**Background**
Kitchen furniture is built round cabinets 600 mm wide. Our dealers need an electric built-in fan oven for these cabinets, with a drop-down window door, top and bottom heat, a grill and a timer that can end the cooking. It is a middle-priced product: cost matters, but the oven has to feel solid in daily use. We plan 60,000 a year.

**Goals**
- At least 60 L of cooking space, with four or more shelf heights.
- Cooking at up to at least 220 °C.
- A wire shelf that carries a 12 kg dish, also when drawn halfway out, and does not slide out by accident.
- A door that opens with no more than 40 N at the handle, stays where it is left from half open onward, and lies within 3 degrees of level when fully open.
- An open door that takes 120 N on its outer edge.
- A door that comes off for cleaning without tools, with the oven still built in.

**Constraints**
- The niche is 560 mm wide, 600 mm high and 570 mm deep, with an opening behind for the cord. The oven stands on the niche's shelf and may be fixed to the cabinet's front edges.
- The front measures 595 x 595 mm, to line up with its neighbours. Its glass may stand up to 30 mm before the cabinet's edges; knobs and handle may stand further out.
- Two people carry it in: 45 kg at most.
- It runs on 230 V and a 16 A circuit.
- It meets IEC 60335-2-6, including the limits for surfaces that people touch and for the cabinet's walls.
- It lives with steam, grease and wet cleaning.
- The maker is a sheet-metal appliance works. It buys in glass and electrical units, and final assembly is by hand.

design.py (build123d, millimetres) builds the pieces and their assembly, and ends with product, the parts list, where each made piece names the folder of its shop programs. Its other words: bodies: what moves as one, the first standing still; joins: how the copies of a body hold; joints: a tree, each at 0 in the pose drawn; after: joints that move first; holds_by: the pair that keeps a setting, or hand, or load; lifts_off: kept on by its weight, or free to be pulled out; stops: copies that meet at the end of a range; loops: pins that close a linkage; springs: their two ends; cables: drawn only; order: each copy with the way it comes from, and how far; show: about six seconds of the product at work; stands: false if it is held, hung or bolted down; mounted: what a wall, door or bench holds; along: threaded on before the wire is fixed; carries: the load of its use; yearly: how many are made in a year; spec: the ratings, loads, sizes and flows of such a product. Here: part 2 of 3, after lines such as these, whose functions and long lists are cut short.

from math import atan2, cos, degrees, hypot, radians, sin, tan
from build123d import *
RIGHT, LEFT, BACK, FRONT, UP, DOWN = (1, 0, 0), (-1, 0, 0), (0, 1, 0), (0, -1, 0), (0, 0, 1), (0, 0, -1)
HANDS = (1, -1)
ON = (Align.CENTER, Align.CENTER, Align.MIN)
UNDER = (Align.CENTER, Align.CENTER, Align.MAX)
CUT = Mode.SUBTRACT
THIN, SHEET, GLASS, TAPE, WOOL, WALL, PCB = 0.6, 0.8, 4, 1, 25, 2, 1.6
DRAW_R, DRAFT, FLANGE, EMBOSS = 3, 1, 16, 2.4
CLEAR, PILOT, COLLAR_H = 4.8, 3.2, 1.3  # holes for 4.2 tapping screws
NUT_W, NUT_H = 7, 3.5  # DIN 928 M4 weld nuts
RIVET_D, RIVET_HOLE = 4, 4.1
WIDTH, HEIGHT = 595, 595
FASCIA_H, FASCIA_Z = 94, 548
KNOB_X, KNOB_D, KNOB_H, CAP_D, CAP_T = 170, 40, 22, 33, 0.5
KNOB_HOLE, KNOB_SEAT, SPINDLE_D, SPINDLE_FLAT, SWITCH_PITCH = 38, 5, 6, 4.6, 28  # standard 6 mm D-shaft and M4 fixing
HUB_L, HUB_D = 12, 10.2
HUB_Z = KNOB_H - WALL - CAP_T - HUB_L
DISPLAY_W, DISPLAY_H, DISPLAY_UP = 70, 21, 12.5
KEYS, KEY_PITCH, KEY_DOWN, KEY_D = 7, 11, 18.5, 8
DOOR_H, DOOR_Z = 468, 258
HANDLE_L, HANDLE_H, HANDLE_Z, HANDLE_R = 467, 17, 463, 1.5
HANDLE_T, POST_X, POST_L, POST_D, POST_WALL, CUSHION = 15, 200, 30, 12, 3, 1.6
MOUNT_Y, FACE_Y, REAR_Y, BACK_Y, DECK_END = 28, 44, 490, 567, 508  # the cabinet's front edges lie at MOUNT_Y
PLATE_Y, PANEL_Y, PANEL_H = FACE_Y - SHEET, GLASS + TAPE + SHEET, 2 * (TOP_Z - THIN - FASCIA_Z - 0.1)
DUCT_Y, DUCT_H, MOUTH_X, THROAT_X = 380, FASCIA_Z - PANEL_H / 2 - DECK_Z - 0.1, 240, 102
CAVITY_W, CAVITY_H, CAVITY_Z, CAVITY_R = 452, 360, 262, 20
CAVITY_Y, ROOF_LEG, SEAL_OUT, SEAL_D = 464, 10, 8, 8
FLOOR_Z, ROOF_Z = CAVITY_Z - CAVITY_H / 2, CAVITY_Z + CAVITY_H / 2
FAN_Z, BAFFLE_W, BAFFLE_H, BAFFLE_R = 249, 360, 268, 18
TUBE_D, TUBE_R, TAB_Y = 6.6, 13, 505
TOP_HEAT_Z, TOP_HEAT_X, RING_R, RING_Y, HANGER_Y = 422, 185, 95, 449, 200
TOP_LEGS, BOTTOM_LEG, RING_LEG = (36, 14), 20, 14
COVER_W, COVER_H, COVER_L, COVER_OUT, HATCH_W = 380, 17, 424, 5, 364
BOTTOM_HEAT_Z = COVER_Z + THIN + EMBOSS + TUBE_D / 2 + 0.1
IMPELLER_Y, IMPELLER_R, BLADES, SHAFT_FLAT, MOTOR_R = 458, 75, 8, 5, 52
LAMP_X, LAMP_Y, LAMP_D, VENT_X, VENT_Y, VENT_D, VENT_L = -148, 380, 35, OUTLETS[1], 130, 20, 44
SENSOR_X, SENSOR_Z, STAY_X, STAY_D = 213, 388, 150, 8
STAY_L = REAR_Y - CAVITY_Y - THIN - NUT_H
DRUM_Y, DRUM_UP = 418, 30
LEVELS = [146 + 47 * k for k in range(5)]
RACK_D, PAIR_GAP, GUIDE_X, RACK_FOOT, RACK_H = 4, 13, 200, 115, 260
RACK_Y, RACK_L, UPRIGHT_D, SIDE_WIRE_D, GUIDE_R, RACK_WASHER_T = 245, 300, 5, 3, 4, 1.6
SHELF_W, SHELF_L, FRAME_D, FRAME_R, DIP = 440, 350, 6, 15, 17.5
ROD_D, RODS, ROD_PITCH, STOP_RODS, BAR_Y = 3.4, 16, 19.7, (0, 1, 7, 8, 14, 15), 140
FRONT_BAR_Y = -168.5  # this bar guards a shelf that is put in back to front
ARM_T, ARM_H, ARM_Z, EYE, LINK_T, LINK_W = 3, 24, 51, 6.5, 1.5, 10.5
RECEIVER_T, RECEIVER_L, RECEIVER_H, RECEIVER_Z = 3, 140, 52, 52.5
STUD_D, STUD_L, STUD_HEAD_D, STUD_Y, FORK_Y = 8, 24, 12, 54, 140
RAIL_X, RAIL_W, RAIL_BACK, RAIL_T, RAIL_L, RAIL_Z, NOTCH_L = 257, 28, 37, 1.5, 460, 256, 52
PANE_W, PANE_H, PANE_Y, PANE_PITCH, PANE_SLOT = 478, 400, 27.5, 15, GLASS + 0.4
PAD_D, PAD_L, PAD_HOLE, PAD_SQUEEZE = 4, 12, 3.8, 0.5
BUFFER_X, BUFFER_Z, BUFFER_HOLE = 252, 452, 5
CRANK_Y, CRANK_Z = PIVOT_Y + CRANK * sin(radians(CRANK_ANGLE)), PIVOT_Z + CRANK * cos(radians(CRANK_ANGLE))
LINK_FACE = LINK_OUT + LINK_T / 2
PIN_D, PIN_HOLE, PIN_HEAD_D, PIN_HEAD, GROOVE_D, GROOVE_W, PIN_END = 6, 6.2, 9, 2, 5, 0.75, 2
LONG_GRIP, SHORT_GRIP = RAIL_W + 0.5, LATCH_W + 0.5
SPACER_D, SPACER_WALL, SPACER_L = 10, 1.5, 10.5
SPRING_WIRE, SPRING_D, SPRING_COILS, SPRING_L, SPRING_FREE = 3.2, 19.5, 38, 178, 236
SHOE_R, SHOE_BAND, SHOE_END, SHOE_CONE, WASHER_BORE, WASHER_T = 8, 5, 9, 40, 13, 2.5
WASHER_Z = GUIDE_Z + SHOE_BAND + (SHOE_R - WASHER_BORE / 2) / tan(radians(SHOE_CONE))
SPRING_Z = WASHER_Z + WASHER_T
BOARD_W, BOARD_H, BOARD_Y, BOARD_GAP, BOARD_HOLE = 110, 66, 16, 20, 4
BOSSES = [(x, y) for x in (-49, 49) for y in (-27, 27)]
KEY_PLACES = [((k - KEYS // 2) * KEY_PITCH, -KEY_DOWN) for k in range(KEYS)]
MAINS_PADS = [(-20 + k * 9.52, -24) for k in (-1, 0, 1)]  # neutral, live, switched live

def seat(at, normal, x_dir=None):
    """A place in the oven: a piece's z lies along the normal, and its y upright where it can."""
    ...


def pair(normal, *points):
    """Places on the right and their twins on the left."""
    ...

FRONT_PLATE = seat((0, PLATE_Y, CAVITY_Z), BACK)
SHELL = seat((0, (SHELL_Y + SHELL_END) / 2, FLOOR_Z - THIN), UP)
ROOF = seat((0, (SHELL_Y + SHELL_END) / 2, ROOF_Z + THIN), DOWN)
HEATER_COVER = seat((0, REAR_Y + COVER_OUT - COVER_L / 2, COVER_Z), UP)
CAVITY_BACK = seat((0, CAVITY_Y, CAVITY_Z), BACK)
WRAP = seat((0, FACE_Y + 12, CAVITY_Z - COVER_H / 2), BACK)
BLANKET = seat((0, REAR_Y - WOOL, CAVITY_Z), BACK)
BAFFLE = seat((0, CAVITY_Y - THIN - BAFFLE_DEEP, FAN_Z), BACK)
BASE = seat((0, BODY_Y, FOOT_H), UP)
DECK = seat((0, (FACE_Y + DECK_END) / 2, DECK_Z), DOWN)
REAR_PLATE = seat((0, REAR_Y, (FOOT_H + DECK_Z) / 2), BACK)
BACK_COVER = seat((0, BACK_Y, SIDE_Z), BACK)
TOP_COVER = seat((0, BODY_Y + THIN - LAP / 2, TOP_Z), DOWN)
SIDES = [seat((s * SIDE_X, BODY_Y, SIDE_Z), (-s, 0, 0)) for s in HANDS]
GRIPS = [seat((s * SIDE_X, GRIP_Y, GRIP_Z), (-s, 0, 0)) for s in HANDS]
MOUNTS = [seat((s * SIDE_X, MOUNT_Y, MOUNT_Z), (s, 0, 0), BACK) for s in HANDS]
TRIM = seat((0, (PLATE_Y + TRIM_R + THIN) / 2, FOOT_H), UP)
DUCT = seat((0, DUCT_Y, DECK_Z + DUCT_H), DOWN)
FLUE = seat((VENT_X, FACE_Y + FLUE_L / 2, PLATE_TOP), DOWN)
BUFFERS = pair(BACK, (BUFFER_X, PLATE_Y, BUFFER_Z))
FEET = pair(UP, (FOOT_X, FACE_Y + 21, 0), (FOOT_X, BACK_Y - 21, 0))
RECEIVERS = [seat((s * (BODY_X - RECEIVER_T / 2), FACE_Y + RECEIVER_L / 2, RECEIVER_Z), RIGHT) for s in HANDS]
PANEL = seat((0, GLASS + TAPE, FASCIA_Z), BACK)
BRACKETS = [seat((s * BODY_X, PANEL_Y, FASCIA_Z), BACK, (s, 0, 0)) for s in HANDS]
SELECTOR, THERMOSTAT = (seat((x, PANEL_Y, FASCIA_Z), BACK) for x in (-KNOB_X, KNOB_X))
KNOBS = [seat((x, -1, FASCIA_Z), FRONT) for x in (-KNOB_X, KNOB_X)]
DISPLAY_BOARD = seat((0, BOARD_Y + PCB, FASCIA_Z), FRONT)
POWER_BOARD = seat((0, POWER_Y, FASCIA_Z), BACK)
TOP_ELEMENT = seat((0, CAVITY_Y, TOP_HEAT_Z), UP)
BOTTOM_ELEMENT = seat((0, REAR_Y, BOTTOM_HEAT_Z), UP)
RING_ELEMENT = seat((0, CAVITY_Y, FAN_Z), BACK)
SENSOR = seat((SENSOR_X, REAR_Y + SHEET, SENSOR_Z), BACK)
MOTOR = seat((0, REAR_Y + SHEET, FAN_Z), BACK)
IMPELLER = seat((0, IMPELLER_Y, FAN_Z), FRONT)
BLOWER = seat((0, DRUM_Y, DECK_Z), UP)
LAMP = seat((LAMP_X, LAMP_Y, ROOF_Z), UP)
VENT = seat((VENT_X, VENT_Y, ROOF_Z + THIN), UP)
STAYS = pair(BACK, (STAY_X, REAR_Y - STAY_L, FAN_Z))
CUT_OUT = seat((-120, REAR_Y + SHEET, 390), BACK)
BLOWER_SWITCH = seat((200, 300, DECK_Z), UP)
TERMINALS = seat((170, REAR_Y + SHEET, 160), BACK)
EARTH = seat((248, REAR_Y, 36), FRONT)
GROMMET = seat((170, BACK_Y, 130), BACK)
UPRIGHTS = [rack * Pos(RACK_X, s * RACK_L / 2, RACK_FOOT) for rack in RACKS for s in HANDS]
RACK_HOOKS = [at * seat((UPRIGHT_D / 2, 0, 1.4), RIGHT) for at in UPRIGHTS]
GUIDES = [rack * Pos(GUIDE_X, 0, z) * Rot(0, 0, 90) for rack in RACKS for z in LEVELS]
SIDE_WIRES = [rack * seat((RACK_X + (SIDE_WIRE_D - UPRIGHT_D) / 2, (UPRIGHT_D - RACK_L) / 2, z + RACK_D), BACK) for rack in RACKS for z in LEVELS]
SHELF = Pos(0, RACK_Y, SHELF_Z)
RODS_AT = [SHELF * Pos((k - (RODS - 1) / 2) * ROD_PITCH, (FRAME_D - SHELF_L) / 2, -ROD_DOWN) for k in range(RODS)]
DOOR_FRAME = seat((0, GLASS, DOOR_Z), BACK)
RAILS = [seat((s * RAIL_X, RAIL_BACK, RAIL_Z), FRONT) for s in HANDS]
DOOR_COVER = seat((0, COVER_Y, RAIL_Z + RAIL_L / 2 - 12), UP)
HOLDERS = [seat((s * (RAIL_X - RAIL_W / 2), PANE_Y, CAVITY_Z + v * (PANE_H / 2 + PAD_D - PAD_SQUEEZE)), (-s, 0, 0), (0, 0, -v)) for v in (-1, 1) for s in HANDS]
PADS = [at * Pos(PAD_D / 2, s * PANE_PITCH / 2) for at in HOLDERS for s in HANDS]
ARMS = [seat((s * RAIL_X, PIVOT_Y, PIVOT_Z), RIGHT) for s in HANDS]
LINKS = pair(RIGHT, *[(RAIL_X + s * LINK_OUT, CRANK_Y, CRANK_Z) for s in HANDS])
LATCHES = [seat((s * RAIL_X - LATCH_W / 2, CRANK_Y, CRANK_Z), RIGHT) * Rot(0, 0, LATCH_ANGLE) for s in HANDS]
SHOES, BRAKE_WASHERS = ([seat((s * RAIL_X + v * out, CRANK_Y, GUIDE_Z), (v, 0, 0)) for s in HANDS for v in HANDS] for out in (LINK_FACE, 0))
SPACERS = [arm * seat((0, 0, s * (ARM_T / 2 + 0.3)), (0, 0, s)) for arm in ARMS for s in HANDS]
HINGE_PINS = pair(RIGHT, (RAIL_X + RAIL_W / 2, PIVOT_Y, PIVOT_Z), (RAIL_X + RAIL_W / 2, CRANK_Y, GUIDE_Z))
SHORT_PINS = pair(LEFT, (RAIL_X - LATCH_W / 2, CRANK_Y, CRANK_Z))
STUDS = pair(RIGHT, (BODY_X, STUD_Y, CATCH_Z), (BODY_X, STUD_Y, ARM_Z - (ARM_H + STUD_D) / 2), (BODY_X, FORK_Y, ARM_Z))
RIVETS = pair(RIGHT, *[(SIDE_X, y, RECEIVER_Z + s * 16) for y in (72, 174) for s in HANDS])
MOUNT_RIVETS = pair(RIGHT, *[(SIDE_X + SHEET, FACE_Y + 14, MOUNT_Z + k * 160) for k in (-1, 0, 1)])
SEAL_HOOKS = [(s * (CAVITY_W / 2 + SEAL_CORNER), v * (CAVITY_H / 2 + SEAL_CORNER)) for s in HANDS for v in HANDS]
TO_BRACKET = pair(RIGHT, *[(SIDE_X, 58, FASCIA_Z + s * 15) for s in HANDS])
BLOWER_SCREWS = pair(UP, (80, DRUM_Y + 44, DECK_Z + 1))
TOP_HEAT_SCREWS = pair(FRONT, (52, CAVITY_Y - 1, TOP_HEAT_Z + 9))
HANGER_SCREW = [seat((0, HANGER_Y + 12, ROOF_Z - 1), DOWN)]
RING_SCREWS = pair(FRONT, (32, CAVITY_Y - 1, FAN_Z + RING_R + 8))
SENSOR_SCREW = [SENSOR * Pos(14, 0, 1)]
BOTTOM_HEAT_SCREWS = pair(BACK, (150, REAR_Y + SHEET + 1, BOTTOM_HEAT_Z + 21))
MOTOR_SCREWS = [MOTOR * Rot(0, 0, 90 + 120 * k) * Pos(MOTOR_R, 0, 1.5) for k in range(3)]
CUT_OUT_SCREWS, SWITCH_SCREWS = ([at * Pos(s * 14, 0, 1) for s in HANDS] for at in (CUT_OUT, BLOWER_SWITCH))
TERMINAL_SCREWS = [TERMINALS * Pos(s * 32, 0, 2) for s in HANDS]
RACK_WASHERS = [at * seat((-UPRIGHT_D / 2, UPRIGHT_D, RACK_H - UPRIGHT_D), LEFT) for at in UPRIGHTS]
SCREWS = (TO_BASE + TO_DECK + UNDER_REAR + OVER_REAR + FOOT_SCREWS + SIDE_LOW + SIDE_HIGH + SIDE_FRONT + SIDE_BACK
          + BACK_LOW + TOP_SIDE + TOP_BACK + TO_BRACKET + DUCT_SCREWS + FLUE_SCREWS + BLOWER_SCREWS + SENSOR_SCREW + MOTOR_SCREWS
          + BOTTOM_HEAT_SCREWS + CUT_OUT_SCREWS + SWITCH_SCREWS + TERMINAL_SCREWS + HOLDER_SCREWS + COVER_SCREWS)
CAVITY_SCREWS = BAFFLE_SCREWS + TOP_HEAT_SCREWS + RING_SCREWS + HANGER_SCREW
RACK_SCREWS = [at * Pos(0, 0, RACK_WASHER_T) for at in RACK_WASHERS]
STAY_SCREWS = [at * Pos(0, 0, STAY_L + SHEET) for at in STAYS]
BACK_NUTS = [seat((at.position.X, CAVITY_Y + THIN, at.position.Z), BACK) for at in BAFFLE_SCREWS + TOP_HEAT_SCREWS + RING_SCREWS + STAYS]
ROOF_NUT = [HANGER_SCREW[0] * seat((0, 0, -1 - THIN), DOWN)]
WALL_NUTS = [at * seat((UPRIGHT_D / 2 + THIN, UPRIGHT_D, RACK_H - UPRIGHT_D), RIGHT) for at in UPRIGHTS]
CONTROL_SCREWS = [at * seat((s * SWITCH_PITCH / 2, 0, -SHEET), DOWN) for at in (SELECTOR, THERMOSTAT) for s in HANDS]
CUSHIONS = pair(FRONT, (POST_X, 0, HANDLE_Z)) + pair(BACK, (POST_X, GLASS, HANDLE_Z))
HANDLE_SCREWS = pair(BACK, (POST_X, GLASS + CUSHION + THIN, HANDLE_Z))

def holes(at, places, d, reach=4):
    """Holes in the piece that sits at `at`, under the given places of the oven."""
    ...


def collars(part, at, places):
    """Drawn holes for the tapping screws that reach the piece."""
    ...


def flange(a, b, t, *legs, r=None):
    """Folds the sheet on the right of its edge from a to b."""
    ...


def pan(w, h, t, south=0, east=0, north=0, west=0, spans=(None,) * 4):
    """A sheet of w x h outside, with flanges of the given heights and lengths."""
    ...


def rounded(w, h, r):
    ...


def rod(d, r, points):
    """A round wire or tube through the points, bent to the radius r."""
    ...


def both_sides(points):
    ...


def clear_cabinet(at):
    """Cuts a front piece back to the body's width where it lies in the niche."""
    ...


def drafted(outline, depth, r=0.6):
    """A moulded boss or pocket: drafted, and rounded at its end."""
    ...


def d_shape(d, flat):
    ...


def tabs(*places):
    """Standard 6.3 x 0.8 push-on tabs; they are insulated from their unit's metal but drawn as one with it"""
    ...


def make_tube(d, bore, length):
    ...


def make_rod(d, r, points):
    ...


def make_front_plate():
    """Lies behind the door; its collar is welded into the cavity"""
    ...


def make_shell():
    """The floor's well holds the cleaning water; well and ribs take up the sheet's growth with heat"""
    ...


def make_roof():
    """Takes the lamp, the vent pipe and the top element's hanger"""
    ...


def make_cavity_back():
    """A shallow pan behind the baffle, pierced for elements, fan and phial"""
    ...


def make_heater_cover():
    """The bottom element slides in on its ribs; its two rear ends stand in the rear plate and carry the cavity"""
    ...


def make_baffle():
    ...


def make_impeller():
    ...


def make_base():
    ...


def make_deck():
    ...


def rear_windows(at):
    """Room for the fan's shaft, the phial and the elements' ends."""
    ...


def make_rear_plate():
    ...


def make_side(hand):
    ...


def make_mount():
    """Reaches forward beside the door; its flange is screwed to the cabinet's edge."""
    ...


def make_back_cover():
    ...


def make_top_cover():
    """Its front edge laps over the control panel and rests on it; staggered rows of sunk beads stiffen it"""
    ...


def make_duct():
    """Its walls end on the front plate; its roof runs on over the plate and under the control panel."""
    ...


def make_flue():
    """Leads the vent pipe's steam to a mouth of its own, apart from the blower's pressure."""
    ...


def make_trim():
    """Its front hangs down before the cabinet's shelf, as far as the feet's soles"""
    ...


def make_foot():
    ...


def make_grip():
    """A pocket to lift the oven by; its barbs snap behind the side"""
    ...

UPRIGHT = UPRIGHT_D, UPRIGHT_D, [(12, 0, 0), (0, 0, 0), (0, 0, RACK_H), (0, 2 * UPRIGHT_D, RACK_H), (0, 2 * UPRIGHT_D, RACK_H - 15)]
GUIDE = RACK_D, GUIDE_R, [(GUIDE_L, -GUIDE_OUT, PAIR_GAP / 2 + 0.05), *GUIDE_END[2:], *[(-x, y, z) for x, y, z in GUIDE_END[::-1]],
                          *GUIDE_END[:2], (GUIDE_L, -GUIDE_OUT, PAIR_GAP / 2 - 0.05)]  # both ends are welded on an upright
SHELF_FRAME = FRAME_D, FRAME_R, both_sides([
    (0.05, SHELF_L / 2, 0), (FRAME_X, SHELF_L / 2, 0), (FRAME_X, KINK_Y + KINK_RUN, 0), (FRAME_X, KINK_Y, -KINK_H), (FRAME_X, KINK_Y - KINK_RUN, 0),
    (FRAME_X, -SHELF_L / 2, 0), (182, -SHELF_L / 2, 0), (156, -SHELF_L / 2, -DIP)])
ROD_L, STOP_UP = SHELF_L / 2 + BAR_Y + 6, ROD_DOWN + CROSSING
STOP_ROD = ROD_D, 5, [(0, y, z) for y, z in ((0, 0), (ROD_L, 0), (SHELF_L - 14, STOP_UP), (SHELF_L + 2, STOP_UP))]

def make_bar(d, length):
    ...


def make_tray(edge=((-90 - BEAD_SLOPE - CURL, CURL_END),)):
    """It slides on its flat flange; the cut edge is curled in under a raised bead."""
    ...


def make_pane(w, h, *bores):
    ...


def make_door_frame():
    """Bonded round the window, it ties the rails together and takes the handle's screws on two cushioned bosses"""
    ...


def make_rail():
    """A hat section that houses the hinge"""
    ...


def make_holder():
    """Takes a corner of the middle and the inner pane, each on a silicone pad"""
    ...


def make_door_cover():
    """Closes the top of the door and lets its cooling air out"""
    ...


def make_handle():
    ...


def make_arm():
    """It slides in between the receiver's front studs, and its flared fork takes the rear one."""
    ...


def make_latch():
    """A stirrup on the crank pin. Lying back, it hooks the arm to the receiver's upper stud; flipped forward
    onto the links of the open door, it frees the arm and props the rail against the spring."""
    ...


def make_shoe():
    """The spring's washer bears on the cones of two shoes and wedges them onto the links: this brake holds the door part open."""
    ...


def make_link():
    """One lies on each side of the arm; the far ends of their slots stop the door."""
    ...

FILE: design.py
def make_receiver():
    """Riveted flat on the side, which takes the door's moment in its own plane."""
    with BuildPart() as part:
        extrude(rounded(RECEIVER_L, RECEIVER_H, 4), RECEIVER_T / 2, both=True)
        holes(RECEIVERS[0], RIVETS, RIVET_HOLE)
        holes(RECEIVERS[0], STUDS, STUD_D + 0.1)
    return part.part


def make_stud():
    """Projection welded under its head into the receiver."""
    with BuildPart() as part:
        Cylinder(STUD_HEAD_D / 2, PIN_HEAD, align=ON)
        fillet(part.edges().sort_by(Axis.Z)[-1], 0.4)
        Cylinder(STUD_D / 2, STUD_L, align=UNDER)
    return part.part

def make_pin(grip):
    with BuildPart() as part:
        Cylinder(PIN_HEAD_D / 2, PIN_HEAD, align=ON)
        fillet(part.edges().sort_by(Axis.Z)[-1], 0.4)
        Cylinder(PIN_D / 2, grip + GROOVE_W + PIN_END, align=UNDER)
        with Locations((0, 0, -grip - GROOVE_W)):  # groove for a DIN 6799 clip
            add(make_tube(PIN_HEAD_D, GROOVE_D, GROOVE_W), mode=CUT)
    return part.part


# Controls
def make_fascia():
    selector = [(s * (27 + x) / 2, y, 27 - x) for s in HANDS for x, y in ((14, 18.5), (21.5, 7), (21.5, -7), (14, -18.5))]
    thermostat = [(21.5, 17, 11), (25, 0, 5), (17.5, -21, 15), (-13, -22, 10), (-25, 0, 5)]
    with BuildPart() as part:
        add(make_pane(WIDTH, FASCIA_H, *[(s * KNOB_X, 0, KNOB_HOLE) for s in HANDS]))
        with BuildSketch(Plane.XY.offset(GLASS)):
            for knob, ticks in ((-KNOB_X, selector + [(0, -23, 4)]), (KNOB_X, thermostat)):
                for x, y, length in ticks + [(0, 23, 4)]:
                    with Locations((knob + x, y)):
                        Rectangle(length, 0.8, rotation=0 if x else 90)
        extrude(amount=-0.3, mode=CUT)
    return part.part


def timer_openings(key_d):
    with BuildSketch() as sketch:
        with Locations((0, DISPLAY_UP)):
            RectangleRounded(DISPLAY_W, DISPLAY_H, 1)
        with Locations(KEY_PLACES):
            Circle(key_d / 2)
    return sketch.sketch


def make_tape():
    """Double-sided acrylic foam: it bonds the fascia glass to the panel, and gives as the two grow with heat"""
    with BuildPart() as part:
        with BuildSketch():
            RectangleRounded(WIDTH - 1 - 4 * SHEET, PANEL_H - 4 * SHEET, 1)
            add(timer_openings(KEY_D), mode=CUT)
            with GridLocations(2 * KNOB_X, 0, 2, 1):
                Circle(KNOB_HOLE / 2, mode=CUT)
        extrude(amount=TAPE)
    return part.part


def make_panel():
    """Taped behind the fascia glass, it carries the controls"""
    x, y, deep = (WIDTH - 1) / 2 - 2 * SHEET, PANEL_H / 2 - 3, FACE_Y - GLASS - TAPE
    with BuildPart() as part:
        pan(2 * x, PANEL_H, SHEET, deep, 0, deep, 0)
        for s in HANDS:
            flange((s * x, -s * y), (s * x, s * y), SHEET, (90, MOUNT_Y - PANEL_Y - 2 * SHEET))
        clear_cabinet(PANEL)
        extrude(timer_openings(KEY_D + 1.5), SHEET, mode=CUT)  # the earthed steel keeps clear of the touch springs
        holes(PANEL, [SELECTOR, THERMOSTAT], 12)
        holes(PANEL, CONTROL_SCREWS, 4.5)
    return part.part

def make_bracket():
    """Holds the control panel, and closes its end"""
    y = PANEL_H / 2 - 2.3
    with BuildPart() as part:
        with Locations((-12 - 2 * SHEET, 0)):
            Box(24, 2 * y, SHEET, align=ON)
        flange((-2 * SHEET, -y), (-2 * SHEET, y), SHEET, (90, 61))
        collars(part, BRACKETS[0], TO_BRACKET)
    return part.part


def make_knob():
    with BuildPart() as part:
        Cone(KNOB_D / 2, KNOB_D / 2 - 0.4, KNOB_H, align=ON)
        chamfer(part.edges().sort_by(Axis.Z)[-1], 1.2)
        with BuildSketch(mode=Mode.PRIVATE) as hollow:
            Circle(KNOB_D / 2 - WALL)
            Circle(5, mode=CUT)
        add(drafted(hollow.face(), KNOB_H - WALL - CAP_T), mode=CUT)
        Cylinder(6, HUB_Z, align=ON, mode=CUT)
        seat_z = HUB_Z + HUB_L - KNOB_SEAT
        extrude(Pos(0, 0, seat_z) * d_shape(SPINDLE_D + 0.02, SPINDLE_FLAT + 0.02), KNOB_SEAT - HUB_L, taper=-0.6, mode=CUT)  # lead-in
        extrude(Pos(0, 0, seat_z) * d_shape(SPINDLE_D - 0.05, SPINDLE_FLAT - 0.05), KNOB_SEAT, mode=CUT)
        with BuildSketch(Plane.XY.offset(HUB_Z)):  # the hub is slit, and a spring ring shuts it on the flat
            Rectangle(14, 1.2)
        extrude(amount=HUB_L - 0.5, taper=DRAFT, mode=CUT)
        with Locations((0, 0, KNOB_H)):
            Hole(CAP_D / 2 + 0.1, CAP_T)
            with Locations((0, KNOB_D / 2 - 2)):  # pointer
                Box(0.8, 4, 0.4, align=UNDER, mode=CUT)
    return part.part

def make_carrier():
    """Bonded behind the panel; it guides the touch springs and carries both boards"""
    with BuildPart() as part:
        extrude(rounded(BOARD_W + 4, BOARD_H + 4, 4), WALL)
        extrude(timer_openings(KEY_D), WALL, mode=CUT)
        with BuildSketch(Plane.XY.offset(WALL)), Locations(BOSSES):
            Circle(3.7)
        extrude(amount=BOARD_Y - PANEL_Y - WALL, taper=DRAFT)
        with Locations(BOSSES):
            Cone(1.3, 1.42, BOARD_Y - PANEL_Y, align=ON, mode=CUT)
    return part.part


def make_board():
    """"""
    with BuildPart() as part:
        Box(BOARD_W, BOARD_H, PCB, align=ON)
        with Locations(BOSSES):
            Hole(BOARD_HOLE / 2)
    return part.part


# Bought units
SELECTOR_TABS = [(x, y, 56) for y in (11, 0, -11) for x in (-15, -5, 5, 15)][:11]
THERMOSTAT_TABS = [(x, 8, 36) for x in (-12, 12)]
MOTOR_TABS = [(x, -46, 44) for x in (-8, 8)]
BLOWER_TABS = [(THROAT_X + x, 0, DRUM_UP + 42) for x in (16, 28)]
DISC_TABS = [(x, 0, 11) for x in (-4.5, 4.5)]
LAMP_TABS = [(x, 0, 32) for x in (-8, 8)]
TERMINAL_TABS = [(-16, 8, 18), (16, 8, 18), *[(0, y, 18) for y in (-12, -4, 4, 12)]]  # earth, live, and a bar of neutrals


def make_control(depth, terminals):
    with BuildPart() as part:
        Box(46, 34, depth, align=ON)
        Hole(SPINDLE_D / 2 + 0.05, 20)
        with GridLocations(SWITCH_PITCH, 0, 2, 1):
            Hole(2, 8)
        tabs(*terminals)
    return part.part


def make_spindle():
    with BuildPart() as part:
        Cylinder(SPINDLE_D / 2, 20, align=ON)
        extrude(d_shape(SPINDLE_D, SPINDLE_FLAT), -(PANEL_Y + 20))
    return part.part


def element(points, end):
    rod(TUBE_D, TUBE_R, both_sides([(points[0][0], end)] + points))
    tabs(*[seat((s * points[0][0], end, 0), BACK) for s in HANDS])


def earth_leg(at, length):
    """A stud on an element's flange that ends in its earth tab."""
    with Locations(at):
        Cylinder(2, length, align=ON)
    tabs(at * Pos(0, 0, length))


def make_top_element():
    outer, inner = TOP_LEGS
    y, rise = HANGER_Y - CAVITY_Y, ROOF_Z - TOP_HEAT_Z
    with BuildPart() as part:
        element([(outer, -24), (TOP_HEAT_X, -24), (TOP_HEAT_X, -384)], TAB_Y - CAVITY_Y)
        element([(inner, -58), (110, -58), (110, -344), (45, -344), (45, -124)], TAB_Y - CAVITY_Y)
        extrude(Plane.XZ * Pos(0, 2) * rounded(124, 28, 10), 1)
        earth_leg(seat((0, 0, 0), BACK), TAB_Y - CAVITY_Y)
        with Locations((0, y, TUBE_D / 2 - 0.3)):  # strap and hanger
            Box(2 * TOP_HEAT_X + 10, 8, 1, align=ON)
            Box(12, 1, rise - TUBE_D / 2 + 0.3, align=ON)
        with Locations((0, y + 9.5, rise)):
            Box(12, 20, 1, align=UNDER)
        holes(TOP_ELEMENT, TOP_HEAT_SCREWS + HANGER_SCREW, CLEAR)
    return part.part


def make_bottom_element():
    with BuildPart() as part:
        element([(BOTTOM_LEG, -50), (170, -50), (170, -390), (60, -390), (60, -110)], TAB_Y - REAR_Y)
        extrude(Plane.XZ.offset(-SHEET) * Pos(0, 7) * rounded(HATCH_W, 42, 4), -1)  # its flange shuts the hatch from outside
        earth_leg(seat((0, SHEET, 0), BACK), TAB_Y - REAR_Y - SHEET)
        holes(BOTTOM_ELEMENT, BOTTOM_HEAT_SCREWS, CLEAR)
    return part.part


def make_ring_element():
    z, end = RING_Y - CAVITY_Y, TAB_Y - CAVITY_Y
    with BuildPart() as part:
        with BuildLine() as path:
            ring = CenterArc((0, 0, z), RING_R, 106, 328)
            for k, way in enumerate((-(ring % 0), ring % 1)):
                bend = TangentArc(ring @ k, ring @ k + (way + UP) * TUBE_R, tangent=way)
                leg = Line(bend @ 1, bend @ 1 + Vector(0, 0, end - z - TUBE_R))
        with BuildSketch(Plane(leg @ 1)):
            Circle(TUBE_D / 2)
        sweep(path=path.wire())
        with Locations((0, 0, z - TUBE_D - 1)):  # the second turn is drawn as a closed ring on three clips
            Torus(RING_R, TUBE_D / 2)
            with PolarLocations(RING_R, 3, 30):
                Box(2, 6, TUBE_D + 1, align=ON)
        tabs(*[(s * RING_LEG, RING_R, end) for s in HANDS])
        extrude(Pos(0, RING_R + 4) * rounded(80, 22, 4), -1)
        earth_leg(Pos(0, RING_R), end)
        holes(RING_ELEMENT, RING_SCREWS, CLEAR)
    return part.part


def make_motor():
    with BuildPart() as part:
        with PolarLocations(0, 3, 90):  # three-legged bracket
            Box(MOTOR_R + 8, 14, 1.5, align=(Align.MIN, Align.CENTER, Align.MIN))
        Cylinder(16, 52, align=ON)
        with Locations((0, -8, 16)):
            Box(60, 76, 20, align=ON)
        with Locations((0, -42, 8)):  # coil
            Box(34, 28, 36, align=ON)
        tabs(*MOTOR_TABS)
        Hole(4.05, 45)
        holes(MOTOR, MOTOR_SCREWS, CLEAR)
    return part.part


def make_shaft():
    with BuildPart() as part:
        Cylinder(4, REAR_Y + SHEET - IMPELLER_Y + 45, align=UNDER)
        extrude(d_shape(6, SHAFT_FLAT), 9)
    return part.part


def make_blower():
    with BuildPart() as part:
        with BuildSketch(Plane.YZ):
            Polygon((DUCT_Y - DRUM_Y + 1, 0), (32, 0), (32, DRUM_UP + 26), (-24, DRUM_UP + 26), (-28, DUCT_H), (DUCT_Y - DRUM_Y + 1, DUCT_H), align=None)
        extrude(amount=THROAT_X, both=True)
        with BuildSketch(Plane.YZ):  # the scroll is open above and toward the duct
            Polygon((-40, 1), (31, 1), (31, 60), (-23, 60), (-27, DUCT_H - 1), (-40, DUCT_H - 1), align=None)
        extrude(amount=THROAT_X - 1, both=True, mode=CUT)
        with Locations((0, 41)):
            Box(180, 22, 1, align=ON)
        with Locations((THROAT_X + 20, 4, DRUM_UP + 10)):  # motor
            Box(40, 50, 64)
        tabs(*BLOWER_TABS)
        with Locations(seat((0, 0, DRUM_UP), RIGHT)):
            Cylinder(2.55, 2 * THROAT_X + 20, mode=CUT)
        holes(BLOWER, BLOWER_SCREWS, CLEAR)
    return part.part


def make_drum():
    with BuildPart() as part:
        with BuildSketch(), PolarLocations(18.5, 18):
            Rectangle(7, 0.6, rotation=35)
        extrude(amount=THROAT_X - 4, both=True)
        with Locations([(0, 0, k * (THROAT_X - 3)) for k in (-1, 0, 1)]):
            Cylinder(22.5, 3)
        Cylinder(2.5, 2 * THROAT_X + 10)
    return part.part


def make_disc_switch():
    with BuildPart() as part:
        extrude(rounded(38, 10, 4), 1)
        Cylinder(8.5, 11, align=ON)
        tabs(*DISC_TABS)
        with GridLocations(28, 0, 2, 1):
            Hole(CLEAR / 2)
    return part.part


def make_terminals():
    with BuildPart() as part:
        Box(76, 14, 2, align=ON)
        Box(52, 34, 18, align=ON)
        with Locations((0, -30)):  # cord clamp
            Box(26, 30, 14, align=ON)
        tabs(*TERMINAL_TABS)
        holes(TERMINALS, TERMINAL_SCREWS, CLEAR)
    return part.part


def make_sensor():
    """The thermostat's liquid-filled phial; it goes in from behind on its capillary."""
    with BuildPart() as part:
        with Locations((0, 0, 6)):
            Cylinder(2, 136, align=UNDER)
        extrude(Pos(7, 0) * rounded(26, 11, 4), 1)
        holes(SENSOR, SENSOR_SCREW, CLEAR)
    return part.part


def make_turned(*profile):
    with BuildPart() as part:
        with BuildSketch(Plane.XZ):
            Polygon(*profile, align=None)
        revolve()
    return part.part


def make_lamp_holder():
    """Its spring catches snap over the roof; the glass screws on below."""
    r = LAMP_D / 2
    with BuildPart() as part:
        add(make_turned((0, 32), (0, 14), (14, 14), (14, -8), (20, -8), (20, -2), (24, -2), (24, 0), (r, 0), (r, THIN + 0.1), (r + 0.8, THIN + 0.1), (r, 5), (r, 32)))
        tabs(*LAMP_TABS)
        with Locations((0, 0, 14)):  # G9 socket
            Box(13, 5, 9, align=ON, mode=CUT)
    return part.part


def make_bulb():
    with BuildPart() as part:
        Cylinder(7, 32, align=UNDER)
        fillet(part.edges().sort_by(Axis.Z)[0], 6)
        Box(13, 5.06, 9, align=ON)
    return part.part


def make_seal():
    """A hollow ring, drawn solid and unsqueezed"""
    with BuildPart() as part:
        add(make_loop(rounded(CAVITY_W + 2 * SEAL_OUT, CAVITY_H + 2 * SEAL_OUT, CAVITY_R + SEAL_OUT), SEAL_D, -SEAL_D / 2))
        with Locations(SEAL_HOOKS):
            add(make_turned((0, -2), (1.4, -2), (1.4, SHEET), (2.1, SHEET), (0.5, 5), (0, 5)))
    return part.part


def make_buffer():
    """Snaps into the front plate; the shut door's rail lands on it."""
    r, high = BUFFER_HOLE / 2, PLATE_Y - RAIL_BACK
    return make_turned((0, -high), (3, -high), (4.5, 0), (r, 0), (r, SHEET), (r + 0.7, SHEET), (1.5, 5), (0, 5))


def round_cavity(grow):
    """The outline of the cavity and the heater cover, grown."""
    return rounded(CAVITY_W + 2 * (THIN + grow), CAVITY_H + COVER_H + 2 * (THIN + grow), CAVITY_R + THIN + grow)


def make_wrap():
    with BuildPart() as part:
        with BuildSketch():
            add(round_cavity(WOOL) - round_cavity(0))
            with Locations((0, -WRAP.position.Z)), Locations((0, ROOF_Z), *[(s * CAVITY_W / 2, RACK_SCREWS[0].position.Z) for s in HANDS]):
                Circle(6.5, mode=CUT)  # the wool gives way to the weld nuts
        extrude(amount=REAR_Y - FACE_Y - 18)
        holes(WRAP, [LAMP], LAMP_D + 10, 30)
        holes(WRAP, RACK_HOOKS, 12, 12)
        with Locations(WRAP.inverse() * VENT):  # a slit to pass the vent pipe
            Box(VENT_D, 2 * VENT_Y - 2 * FACE_Y, WOOL, align=(Align.CENTER, Align.MAX, Align.MIN), mode=CUT)
            Cylinder(VENT_D / 2, WOOL, align=ON, mode=CUT)
    return part.part


def make_loop(outline, d, z=0):
    with BuildPart() as part:
        with BuildSketch(Plane.XZ), Locations((outline.bounding_box().max.X, z)):
            Circle(d / 2)
        sweep(path=outline.outer_wire())
    return part.part


def make_blanket():
    with BuildPart() as part:
        extrude(rounded(CAVITY_W - 4, CAVITY_H - 4, CAVITY_R), WOOL)
        rear_windows(BLANKET)
        holes(BLANKET, STAYS, STAY_D, 30)
        holes(BLANKET, BACK_NUTS + SENSOR_SCREW + MOTOR_SCREWS + BOTTOM_HEAT_SCREWS + CUT_OUT_SCREWS + TERMINAL_SCREWS, 11, 10)
    return part.part


def make_screw(d, length, head_d, head_h, point=0.12):
    """Pan head with a cross recess."""
    with BuildPart() as part:
        Cylinder(head_d / 2, head_h, align=ON)
        fillet(part.edges().sort_by(Axis.Z)[-1], head_h / 2)
        add(make_turned((0, 0), (0, -length), (d * max(0.5 - point, 0.1), -length), (d / 2, point * d - length), (d / 2, 0)))
        with Locations((0, 0, head_h)), PolarLocations(0, 2, 0, 180):
            Box(head_d / 2, 0.8, head_h / 2, align=UNDER, mode=CUT)
    return part.part


def make_rivet(grip):
    with BuildPart() as part:
        with Locations((0, 0, 2.4)):
            Sphere(3.75, align=UNDER)
        split(bisect_by=Plane.XY)
        mirror(about=Plane.XY.offset(-grip / 2))
        Cylinder(RIVET_D / 2, grip, align=UNDER)
    return part.part


def make_nut(d, flats, high, sides=6):
    with BuildPart() as part:
        with BuildSketch():
            RegularPolygon(flats / 2, sides, major_radius=False, rotation=180 / sides)
            Circle(d / 2, mode=CUT)
        extrude(amount=high)
    return part.part


def make_clip():
    with BuildPart() as part:
        add(make_tube(11, GROOVE_D, 0.7))
        with Locations((4, 0)):
            Box(8, 4.1, 2, mode=CUT)
    return part.part


def make_block(*size):
    with BuildPart() as part:
        Box(*size, align=ON)
    return part.part


if __name__ == "__main__":
    def copies(piece, places):
        return [place * piece for place in places]

    clip = make_clip()
    assembly = Compound(children=[
        FRONT_PLATE * make_front_plate(),  # Front plate-1
        SHELL * make_shell(),  # Cavity shell-1
        ROOF * make_roof(),  # Cavity roof-1
        CAVITY_BACK * make_cavity_back(),  # Cavity back-1
        HEATER_COVER * make_heater_cover(),  # Heater cover-1
        VENT * make_tube(VENT_D, VENT_D - 2, VENT_L),  # Vent pipe-1
        *copies(make_nut(4, NUT_W, NUT_H, 4), BACK_NUTS + ROOF_NUT + WALL_NUTS),  # Weld nut
        WRAP * make_wrap(),  # Insulation wrap-1
        *copies(make_loop(round_cavity(WOOL + 0.5), 1), [WRAP * Pos(0, 0, z) for z in (120, 360)]),  # Tie wire
        BLANKET * make_blanket(),  # Insulation blanket-1
        *copies(make_tube(STAY_D, 5, STAY_L), STAYS),  # Stay
        FRONT_PLATE * make_seal(),  # Door seal-1
        *copies(make_buffer(), BUFFERS),  # Door buffer
        BASE * make_base(),  # Base-1
        DECK * make_deck(),  # Deck-1
        REAR_PLATE * make_rear_plate(),  # Rear plate-1
        SIDES[0] * make_side(1),  # Side-1
        SIDES[1] * make_side(-1),  # Left side-1
        *copies(make_mount(), MOUNTS),  # Mounting strip
        *copies(make_rivet(THIN + SHEET), MOUNT_RIVETS),  # Strip rivet
        BACK_COVER * make_back_cover(),  # Back cover-1
        TOP_COVER * make_top_cover(),  # Top cover-1
        DUCT * make_duct(),  # Duct-1
        FLUE * make_flue(),  # Flue-1
        TRIM * make_trim(),  # Trim-1
        *copies(make_foot(), FEET),  # Foot
        *copies(make_grip(), GRIPS),  # Grip
        *copies(make_receiver(), RECEIVERS),  # Receiver
        *copies(make_stud(), STUDS),  # Receiver stud
        *copies(make_rivet(THIN + RECEIVER_T), RIVETS),  # Rivet
        BAFFLE * make_baffle(),  # Baffle-1
        TOP_ELEMENT * make_top_element(),  # Top element-1
        BOTTOM_ELEMENT * make_bottom_element(),  # Bottom element-1
        RING_ELEMENT * make_ring_element(),  # Ring element-1
        SENSOR * make_sensor(),  # Sensor-1
        MOTOR * make_motor(),  # Fan motor-1
        IMPELLER * make_shaft(),  # Fan shaft-1
        IMPELLER * make_impeller(),  # Impeller-1
        IMPELLER * Pos(0, 0, SHEET) * make_nut(6, 10, 5.2),  # Impeller nut-1
        BLOWER * make_blower(),  # Blower-1
        BLOWER * seat((0, 0, DRUM_UP), RIGHT) * make_drum(),  # Blower drum-1
        LAMP * make_lamp_holder(),  # Lamp holder-1
        LAMP * Pos(0, 0, 14) * make_bulb(),  # Bulb-1
        LAMP * make_turned((0, -26), (18, -26), (23, -21), (23, -2), (20, -2), (20, -20), (17, -23), (0, -23)),  # Lamp glass-1

        CUT_OUT * make_disc_switch(),  # Cut-out-1
        BLOWER_SWITCH * make_disc_switch(),  # Blower thermostat-1
        TERMINALS * make_terminals(),  # Terminal block-1
        EARTH * make_screw(4, 10, 8, 3.1),  # Earth stud-1
        *copies(make_nut(4, 7, 3.2), [EARTH * Pos(0, 0, -SHEET - z) for z in (3.2, 7.2)]),  # Earth nut
        EARTH * Pos(0, 0, -SHEET - 4) * make_tube(9, 4.3, 0.8),  # Earth lug-1
        GROMMET * make_turned((4, -2), (5.5, -2), (6.8, 0), (6, 0), (6, THIN), (8, THIN), (8, 3), (4, 3)),  # Grommet-1
        *copies(make_rod(*UPRIGHT), UPRIGHTS),  # Upright
        *copies(make_rod(*GUIDE), GUIDES),  # Guide wire
        *copies(make_bar(SIDE_WIRE_D, RACK_L - UPRIGHT_D), SIDE_WIRES),  # Side wire

        SHELF * make_rod(*SHELF_FRAME),  # Shelf frame-1
        *copies(make_block(FRAME_D, FRAME_D, SHELF_W), [SHELF * seat((-SHELF_W / 2, y, -PAIR_GAP), RIGHT) for y in (BAR_Y, FRONT_BAR_Y)]),  # Shelf bar
        *copies(make_bar(ROD_D, ROD_L), [at * Rot(-90, 0, 0) for k, at in enumerate(RODS_AT) if k not in STOP_RODS]),  # Shelf rod
        *copies(make_rod(*STOP_ROD), [RODS_AT[k] for k in STOP_RODS]),  # Shelf stop rod
        *copies(make_tray(), [Pos(0, RACK_Y, z + RACK_D / 2 + 0.05) for z in LEVELS[1:3]]),  # Tray
        seat((0, GLASS, DOOR_Z), FRONT) * make_pane(WIDTH, DOOR_H, *[(s * POST_X, HANDLE_Z - DOOR_Z, 8) for s in HANDS]),  # Outer pane-1
        *copies(make_pane(PANE_W, PANE_H), [seat((0, PANE_Y + (s * PANE_PITCH + GLASS) / 2, CAVITY_Z), FRONT) for s in HANDS]),  # Inner pane
        DOOR_FRAME * make_door_frame(),  # Door frame-1
        *copies(make_rail(), RAILS),  # Door rail
        *copies(make_holder(), HOLDERS),  # Pane holder
        *copies(make_bar(PAD_D, PAD_L), PADS),  # Pane pad
        DOOR_COVER * make_door_cover(),  # Door cover-1
        seat((0, -CUSHION - POST_L - HANDLE_T / 2, HANDLE_Z), BACK) * make_handle(),  # Handle-1
        *copies(make_tube(POST_D, POST_D - 2 * POST_WALL, POST_L), pair(FRONT, (POST_X, -CUSHION, HANDLE_Z))),  # Handle post
        *copies(make_tube(12, 6.4, CUSHION), CUSHIONS),  # Cushion
        *copies(make_arm(), ARMS),  # Hinge arm
        *copies(make_link(), LINKS),  # Hinge link
        *copies(make_latch(), LATCHES),  # Hinge latch
        *copies(make_shoe(), SHOES),  # Brake shoe
        *copies(make_tube(12, 6.4, LINK_FACE - LINK_T), BRAKE_WASHERS),  # Brake washer
        *copies(make_tube(SPRING_D, SPRING_D - 2 * SPRING_WIRE, SPRING_L), pair(UP, (RAIL_X, CRANK_Y, SPRING_Z))),  # Hinge spring
        *copies(make_tube(24, WASHER_BORE, WASHER_T), pair(UP, (RAIL_X, CRANK_Y, WASHER_Z))),  # Spring washer
        *copies(make_tube(SPACER_D, SPACER_D - 2 * SPACER_WALL, SPACER_L), SPACERS),  # Hinge spacer
        *copies(make_pin(LONG_GRIP), HINGE_PINS),  # Long pin
        *copies(make_pin(SHORT_GRIP), SHORT_PINS),  # Short pin
        *copies(clip, [at * Pos(0, 0, -LONG_GRIP - 0.72) for at in HINGE_PINS] + [at * Pos(0, 0, -SHORT_GRIP - 0.72) for at in SHORT_PINS]),  # Clip
        seat((0, GLASS, FASCIA_Z), FRONT) * make_fascia(),  # Fascia glass-1
        PANEL * Pos(0, 0, -TAPE) * make_tape(),  # Fascia tape-1
        PANEL * make_panel(),  # Control panel-1
        *copies(make_bracket(), BRACKETS),  # Panel bracket
        SELECTOR * make_control(56, SELECTOR_TABS),  # Selector-1
        SELECTOR * make_spindle(),  # Selector spindle-1
        THERMOSTAT * make_control(36, THERMOSTAT_TABS),  # Thermostat-1
        THERMOSTAT * make_spindle(),  # Thermostat spindle-1
        *copies(make_knob(), KNOBS),  # Knob
        *copies(make_bar(CAP_D, CAP_T), [at * Pos(0, 0, KNOB_H - CAP_T) for at in KNOBS]),  # Knob cap
        *copies(make_tube(HUB_D + 1, HUB_D, 4), [at * Pos(0, 0, HUB_Z + 0.5) for at in KNOBS]),  # Knob ring
        PANEL * Pos(0, 0, SHEET) * make_carrier(),  # Carrier-1
        DISPLAY_BOARD * make_board(),  # Display board-1
        DISPLAY_BOARD * Pos(0, DISPLAY_UP, PCB) * make_block(50.3, 19, 8),  # LED display-1
        *copies(make_tube(7, 6, BOARD_Y - GLASS), [DISPLAY_BOARD * Pos(x, y, PCB) for x, y in KEY_PLACES]),  # Touch spring
        *copies(make_tube(7, 3.8, BOARD_GAP), [POWER_BOARD * Pos(x, y, -BOARD_GAP) for x, y in BOSSES]),  # Board spacer
        POWER_BOARD * make_board(),  # Power board-1
        *copies(make_screw(4.2, 9.5, 8, 3.5, 0.8), SCREWS),  # Screw
        *copies(make_screw(4, 6, 8, 3.1), CAVITY_SCREWS),  # Cavity screw
        *copies(make_screw(4, 12, 8, 3.1), RACK_SCREWS),  # Rack screw
        *copies(make_tube(12, 4.3, RACK_WASHER_T), RACK_WASHERS),  # Rack washer
        *copies(make_screw(4, 30, 8, 3.1), STAY_SCREWS),  # Stay screw
        *copies(make_screw(3.5, 32, 6.6, 2.9, 0.8), [POWER_BOARD * Pos(x, y, PCB) for x, y in BOSSES]),  # Board screw
        *copies(make_screw(4, 6, 8, 3.1), CONTROL_SCREWS),  # Machine screw
        *copies(make_screw(5, 45, 9.5, 3.7), HANDLE_SCREWS),  # Handle screw
    ])


def named(name, *numbers):
    return [f"{name}-{n}" for n in numbers]


def upto(name, count, first=1):
    return named(name, *range(first, first + count))


def screws(*groups):
    return [f"Screw-{k + 1}" for k, at in enumerate(SCREWS) if any(at is place for group in groups for place in group)]


def put(copies, way=UP, travel=60, **words):
    return {"put": [copies] if isinstance(copies, str) else copies, "from": way, "travel": travel, **words}


def drive(*groups):
    """Steps that drive screws in, one for each way that they come from."""
    ways = {}
    for at in (at for group in groups for at in group):
        ways.setdefault(tuple(round(v) for v in at.z_axis.direction), []).append(at)
    return [put(screws(places), way, 12) for way, places in ways.items()]


def made(material, finish, *names):
    return {name: {"folder": name.lower().replace(" ", "_"), "material": material, "finish": finish} for name in names}


def bought(what, finish, material, *names, **words):
    return {name: {"bought": what, "finish": finish, "material": material, **words} for name in names}


def tips(at, terminals):
    return [(at * Pos(x, y, z + 7)).position for x, y, z in terminals]


def cable(finish, d, *points):
    """Straight runs between the points, with round corners."""
    through = []
    for a, b in zip(map(Vector, points), map(Vector, points[1:])):
        way, corner = (b - a).normalized(), min(4 * d, (b - a).length / 3)
        through += [["oven", a + way * corner * bool(through), way], ["oven", b - way * corner * (b != Vector(points[-1])), way]]
    return {"d": d, "finish": finish, "through": through}


def lead(finish, a, b, d=2.6):
    """A lead between two terminals: over the deck, round the blower, and down behind the rear plate."""
    def run(p):
        y = LOOM_Y if max(a.Y, b.Y) > REAR_Y else max(a.Y, b.Y) + 25
        if abs(p.X) < THROAT_X and p.Y < DRUM_Y < y:
            return [p, (p.X, BYPASS_Y - p.X, p.Z), (p.X + BYPASS_X, BYPASS_Y - p.X, p.Z), (p.X + BYPASS_X, y, p.Z)]
        return [p, (p.X, p.Y, LOOM_Z), (p.X, y, LOOM_Z)] if p.Y < REAR_Y and p.Z < LOOM_Z - 50 else [p, (p.X, y, p.Z)]
    return cable(finish, d, *run(a), *run(b)[::-1])


LOOM_Y, LOOM_Z, BYPASS_X, BYPASS_Y = 556, 568, 200, 120
EARTH_IN, LIVE, *NEUTRALS = tips(TERMINALS, TERMINAL_TABS)
BOARD_N, BOARD_L, BOARD_OUT = tips(POWER_BOARD, [(x, y, PCB + 10) for x, y in MAINS_PADS])
CAM, STAT, CUT_OUT_T = tips(SELECTOR, SELECTOR_TABS), tips(THERMOSTAT, THERMOSTAT_TABS), tips(CUT_OUT, DISC_TABS)
FAN_T, BLOWER_T, SWITCH_T, LAMP_T = tips(MOTOR, MOTOR_TABS), tips(BLOWER, BLOWER_TABS), tips(BLOWER_SWITCH, DISC_TABS), tips(LAMP, LAMP_TABS)
HEAT_T = [[Vector(s * x, TAB_Y + 7, z) for s in HANDS] for x, z in
          ((TOP_LEGS[0], TOP_HEAT_Z), (TOP_LEGS[1], TOP_HEAT_Z), (RING_LEG, FAN_Z + RING_R), (BOTTOM_LEG, BOTTOM_HEAT_Z))]
EARTHS = [(EARTH * Pos(0, 4, -SHEET - 3.6)).position, *[Vector(0, TAB_Y + 7, z) for z in (BOTTOM_HEAT_Z, FAN_Z + RING_R, TOP_HEAT_Z)]]
CLAMP, OUTLET = (TERMINALS * Pos(0, -30, 14)).position, GROMMET.position
RACK_PARTS = [(upto("Upright", 2, 1 + 2 * k), upto("Guide wire", 5, 1 + 5 * k) + upto("Side wire", 5, 1 + 5 * k)) for k in (0, 1)]
NUTS = {"Cavity back-1": upto("Weld nut", 10), "Cavity roof-1": ["Weld nut-11"], "Cavity shell-1": upto("Weld nut", 4, 12)}
SHELF_RODS = upto("Shelf rod", RODS - len(STOP_RODS)) + upto("Shelf stop rod", len(STOP_RODS))
SPRING_ENDS = [[(s * RAIL_X, CRANK_Y, SPRING_Z + z) for z in (0, SPRING_L)] for s in HANDS]
WAYS = (RIGHT, LEFT)
LINK_NAMES, LATCH_NAMES, SIDE_NAMES = ("right link", "left link"), ("right latch", "left latch"), ("Side-1", "Left side-1")
# a slide's name, the copy that meets its stop, the guide wire that it runs on, and the copy that meets the baffle after so many mm
SLIDES = [("lower tray", "Tray-1", 2, "Tray-1", 7.4), ("upper tray", "Tray-2", 3, "Tray-2", 7.4), ("shelf", "Shelf frame-1", 4, "Shelf stop rod-3", 2.4)]
ENAMEL = "#3c3e41 paint"

product = {
    "name": "Built-in multifunction oven",
    "yearly": 60000,
    "pieces": {
        **made("steel DC01", ENAMEL, "Cavity shell", "Cavity roof", "Cavity back", "Heater cover", "Baffle", "Front plate"),
        **made("mild steel S235", ENAMEL, "Vent pipe"),
        **made("steel DC01", "#141415 paint", "Door frame", "Control panel", "Panel bracket", "Mounting strip"),
        **made("mild steel S235", "#141415 paint", "Door rail"),
        **made("steel DC01", "black paint", "Duct", "Flue"),
        **made("galvanised steel DX51D", "zinc steel", "Base", "Deck", "Rear plate", "Side", "Left side", "Back cover", "Top cover"),
        **made("stainless steel 430", "stainless steel", "Trim", "Tray", "Impeller"),
        **made("stainless steel 304", "stainless steel", "Upright", "Guide wire", "Side wire", "Shelf frame", "Shelf bar", "Shelf rod", "Shelf stop rod"),  # cold-drawn wire
        **made("structural steel S355", "zinc steel", "Hinge arm", "Hinge link"),
        **made("mild steel S235", "zinc steel", "Stay", "Hinge spacer", "Hinge latch", "Receiver"),
        **made("cold-heading steel C10C", "zinc steel", "Receiver stud"),
        **made("alloy steel 42CrMo4", "blackened steel", "Long pin", "Short pin"),
        **made("spring steel", "blackened steel", "Hinge spring"),
        **made("aluminium 6063-T6", "aluminium", "Handle", "Handle post"),
        **made("aluminium 5052-H32", "#333436 paint", "Knob cap"),
        **made("PC-ABS", "chrome", "Knob"),
        **made("PA6-GF30", "light grey plastic", "Foot"),
        **made("PA6", "black plastic", "Grip"),
        **made("PBT-GF30", "black plastic", "Door cover"),
        **made("PPS-GF40", "black plastic", "Pane holder", "Brake shoe"),
        **made("silicone", "black rubber", "Pane pad"),
        **made("foam", "#141415 plastic", "Fascia tape"),
        **made("PBT-GF30 V0", "black plastic", "Carrier"),
        **made("FR4", "black plastic", "Display board"),
        **made("FR4", "green plastic", "Power board"),
        **bought("toughened glass 595 x 468 x 4 with a printed border", "clear", "glass", "Outer pane"),
        **bought("toughened heat-reflecting glass 478 x 400 x 4", "clear", "glass", "Inner pane"),
        **bought("toughened glass 595 x 94 x 4 with engraved ticks", "clear", "glass", "Fascia glass"),
        **bought("hollow silicone oven door seal 8 mm, wall 0.5, 50 Shore A, with four corner hooks", "black rubber", "silicone", "Door seal", grams=25),
        **bought("push-in silicone buffer 9 x 6 for a 5 mm hole", "black rubber", "silicone", "Door buffer"),
        **bought("foil-faced glass wool 25 mm, wrap", "aluminium", "glass wool", "Insulation wrap", grams=800),
        **bought("foil-faced glass wool 25 mm, blanket", "aluminium", "glass wool", "Insulation blanket", grams=180),
        **bought("galvanised tie wire 1 mm", "zinc steel", "steel", "Tie wire", flexible=True),
        **bought("sheathed top and grill element 230 V 950 W + 1500 W", "blackened steel", "stainless steel 304", "Top element", grams=550),
        **bought("sheathed bottom element 230 V 1100 W", "blackened steel", "stainless steel 304", "Bottom element", grams=420),
        **bought("sheathed two-turn ring element 230 V 2000 W", "blackened steel", "stainless steel 304", "Ring element", grams=240),
        **bought("shaded-pole oven fan motor 230 V 30 W", "zinc steel", "steel", "Fan motor", grams=650),
        **bought("shaded-pole oven fan motor 230 V 30 W", "steel", "steel", "Fan shaft", threads=[{"male": True, "d": 6, "pitch": 1, "from": [0, 0, 0], "to": [0, 0, 9]}]),
        **bought("left-hand nut M6", "stainless steel", "stainless steel 304", "Impeller nut", threads=[{"male": False, "d": 6, "pitch": 1, "from": [0, 0, 0], "to": [0, 0, 5.2]}]),
        **bought("cross-flow blower 230 V 20 W", "zinc steel", "steel", "Blower", grams=600),
        **bought("cross-flow blower 230 V 20 W", "aluminium", "aluminium", "Blower drum", grams=70),
        **bought("ceramic oven lamp holder G9 with spring catches", "white plastic", "ceramic", "Lamp holder", grams=50, threads=[{"male": True, "d": 40, "pitch": 2, "from": [0, 0, -2], "to": [0, 0, -8]}]),
        **bought("screw-on oven lamp glass, borosilicate 3.3", "clear", "borosilicate glass", "Lamp glass", threads=[{"male": False, "d": 40, "pitch": 2, "from": [0, 0, -2], "to": [0, 0, -8]}]),
        **bought("halogen oven bulb G9 230 V 25 W", "clear", "glass", "Bulb", grams=4),
        **bought("rotary cam selector switch 250 V 16 A, 10 positions with detent", "black plastic", "bakelite", "Selector", grams=70,
                 threads=(CONTROL_THREADS := [{"male": False, "d": 4, "pitch": 0.7, "from": [s * SWITCH_PITCH / 2, 0, 0], "to": [s * SWITCH_PITCH / 2, 0, 8]} for s in HANDS])),

        **bought("rotary cam selector switch 250 V 16 A, 10 positions with detent", "steel", "steel", "Selector spindle"),
        **bought("capillary thermostat 50 to 250 C 250 V 16 A with friction spindle", "zinc steel", "steel", "Thermostat", grams=60, threads=CONTROL_THREADS),
        **bought("capillary thermostat 50 to 250 C 250 V 16 A with friction spindle", "steel", "steel", "Thermostat spindle"),
        **bought("sensing phial of the capillary thermostat", "stainless steel", "stainless steel 304", "Sensor"),
        **bought("thermal cut-out 125 C 250 V 16 A, opens", "white plastic", "ceramic", "Cut-out"),
        **bought("disc thermostat 60 C 250 V 10 A, closes", "black plastic", "bakelite", "Blower thermostat"),
        **bought("3-pole mains terminal block 250 V 16 A with neutral bar and cord clamp", "black plastic", "PA6-GF30 V0", "Terminal block", grams=45),
        **bought("earth ring terminal M4", "brass", "brass", "Earth lug"),
        **bought("cable grommet 12 x 8", "black rubber", "rubber EPDM", "Grommet"),
        **bought("4-digit 7-segment LED display 14 mm", "#18181a plastic", "epoxy", "LED display"),
        **bought("tinned touch-key spring 7 x 15, fitted 12", "steel", "steel", "Touch spring", flexible=True),
        **bought("thick washer DIN 7349 M4", "stainless steel", "stainless steel 304", "Rack washer"),
        **bought("weld nut DIN 928 M4", "steel", "steel", "Weld nut", threads=[{"male": False, "d": 4, "pitch": 0.7, "from": [0, 0, 0], "to": [0, 0, NUT_H]}]),
        **bought("split compression ring clip for a 10 mm knob hub", "blackened steel", "spring steel", "Knob ring", flexible=True),
        **{name: {"bought": f"ISO7045 M4x{length}", "material": "stainless steel 304", "finish": "stainless steel"}
           for name, length in (("Cavity screw", 6), ("Rack screw", 12), ("Stay screw", 30))},
        **bought("nylon spacer 7 x 3.8 x 20", "white plastic", "PA6", "Board spacer"),
        **{name: {"bought": size} for name, size in {
            "Screw": "TAPPING 4.2x9.5", "Board screw": "TAPPING 3.5x32",
            "Machine screw": "ISO7045 M4x6", "Handle screw": "ISO7045 M5x45", "Earth stud": "ISO7045 M4x10", "Earth nut": "ISO4032 M4",
            "Rivet": "RIVET 4x3.6", "Strip rivet": "RIVET 4x1.4", "Spring washer": "ISO7089 M12", "Brake washer": "ISO7089 M6",
            "Cushion": "NYLON M6", "Clip": "DIN6799 5"}.items()},
    },
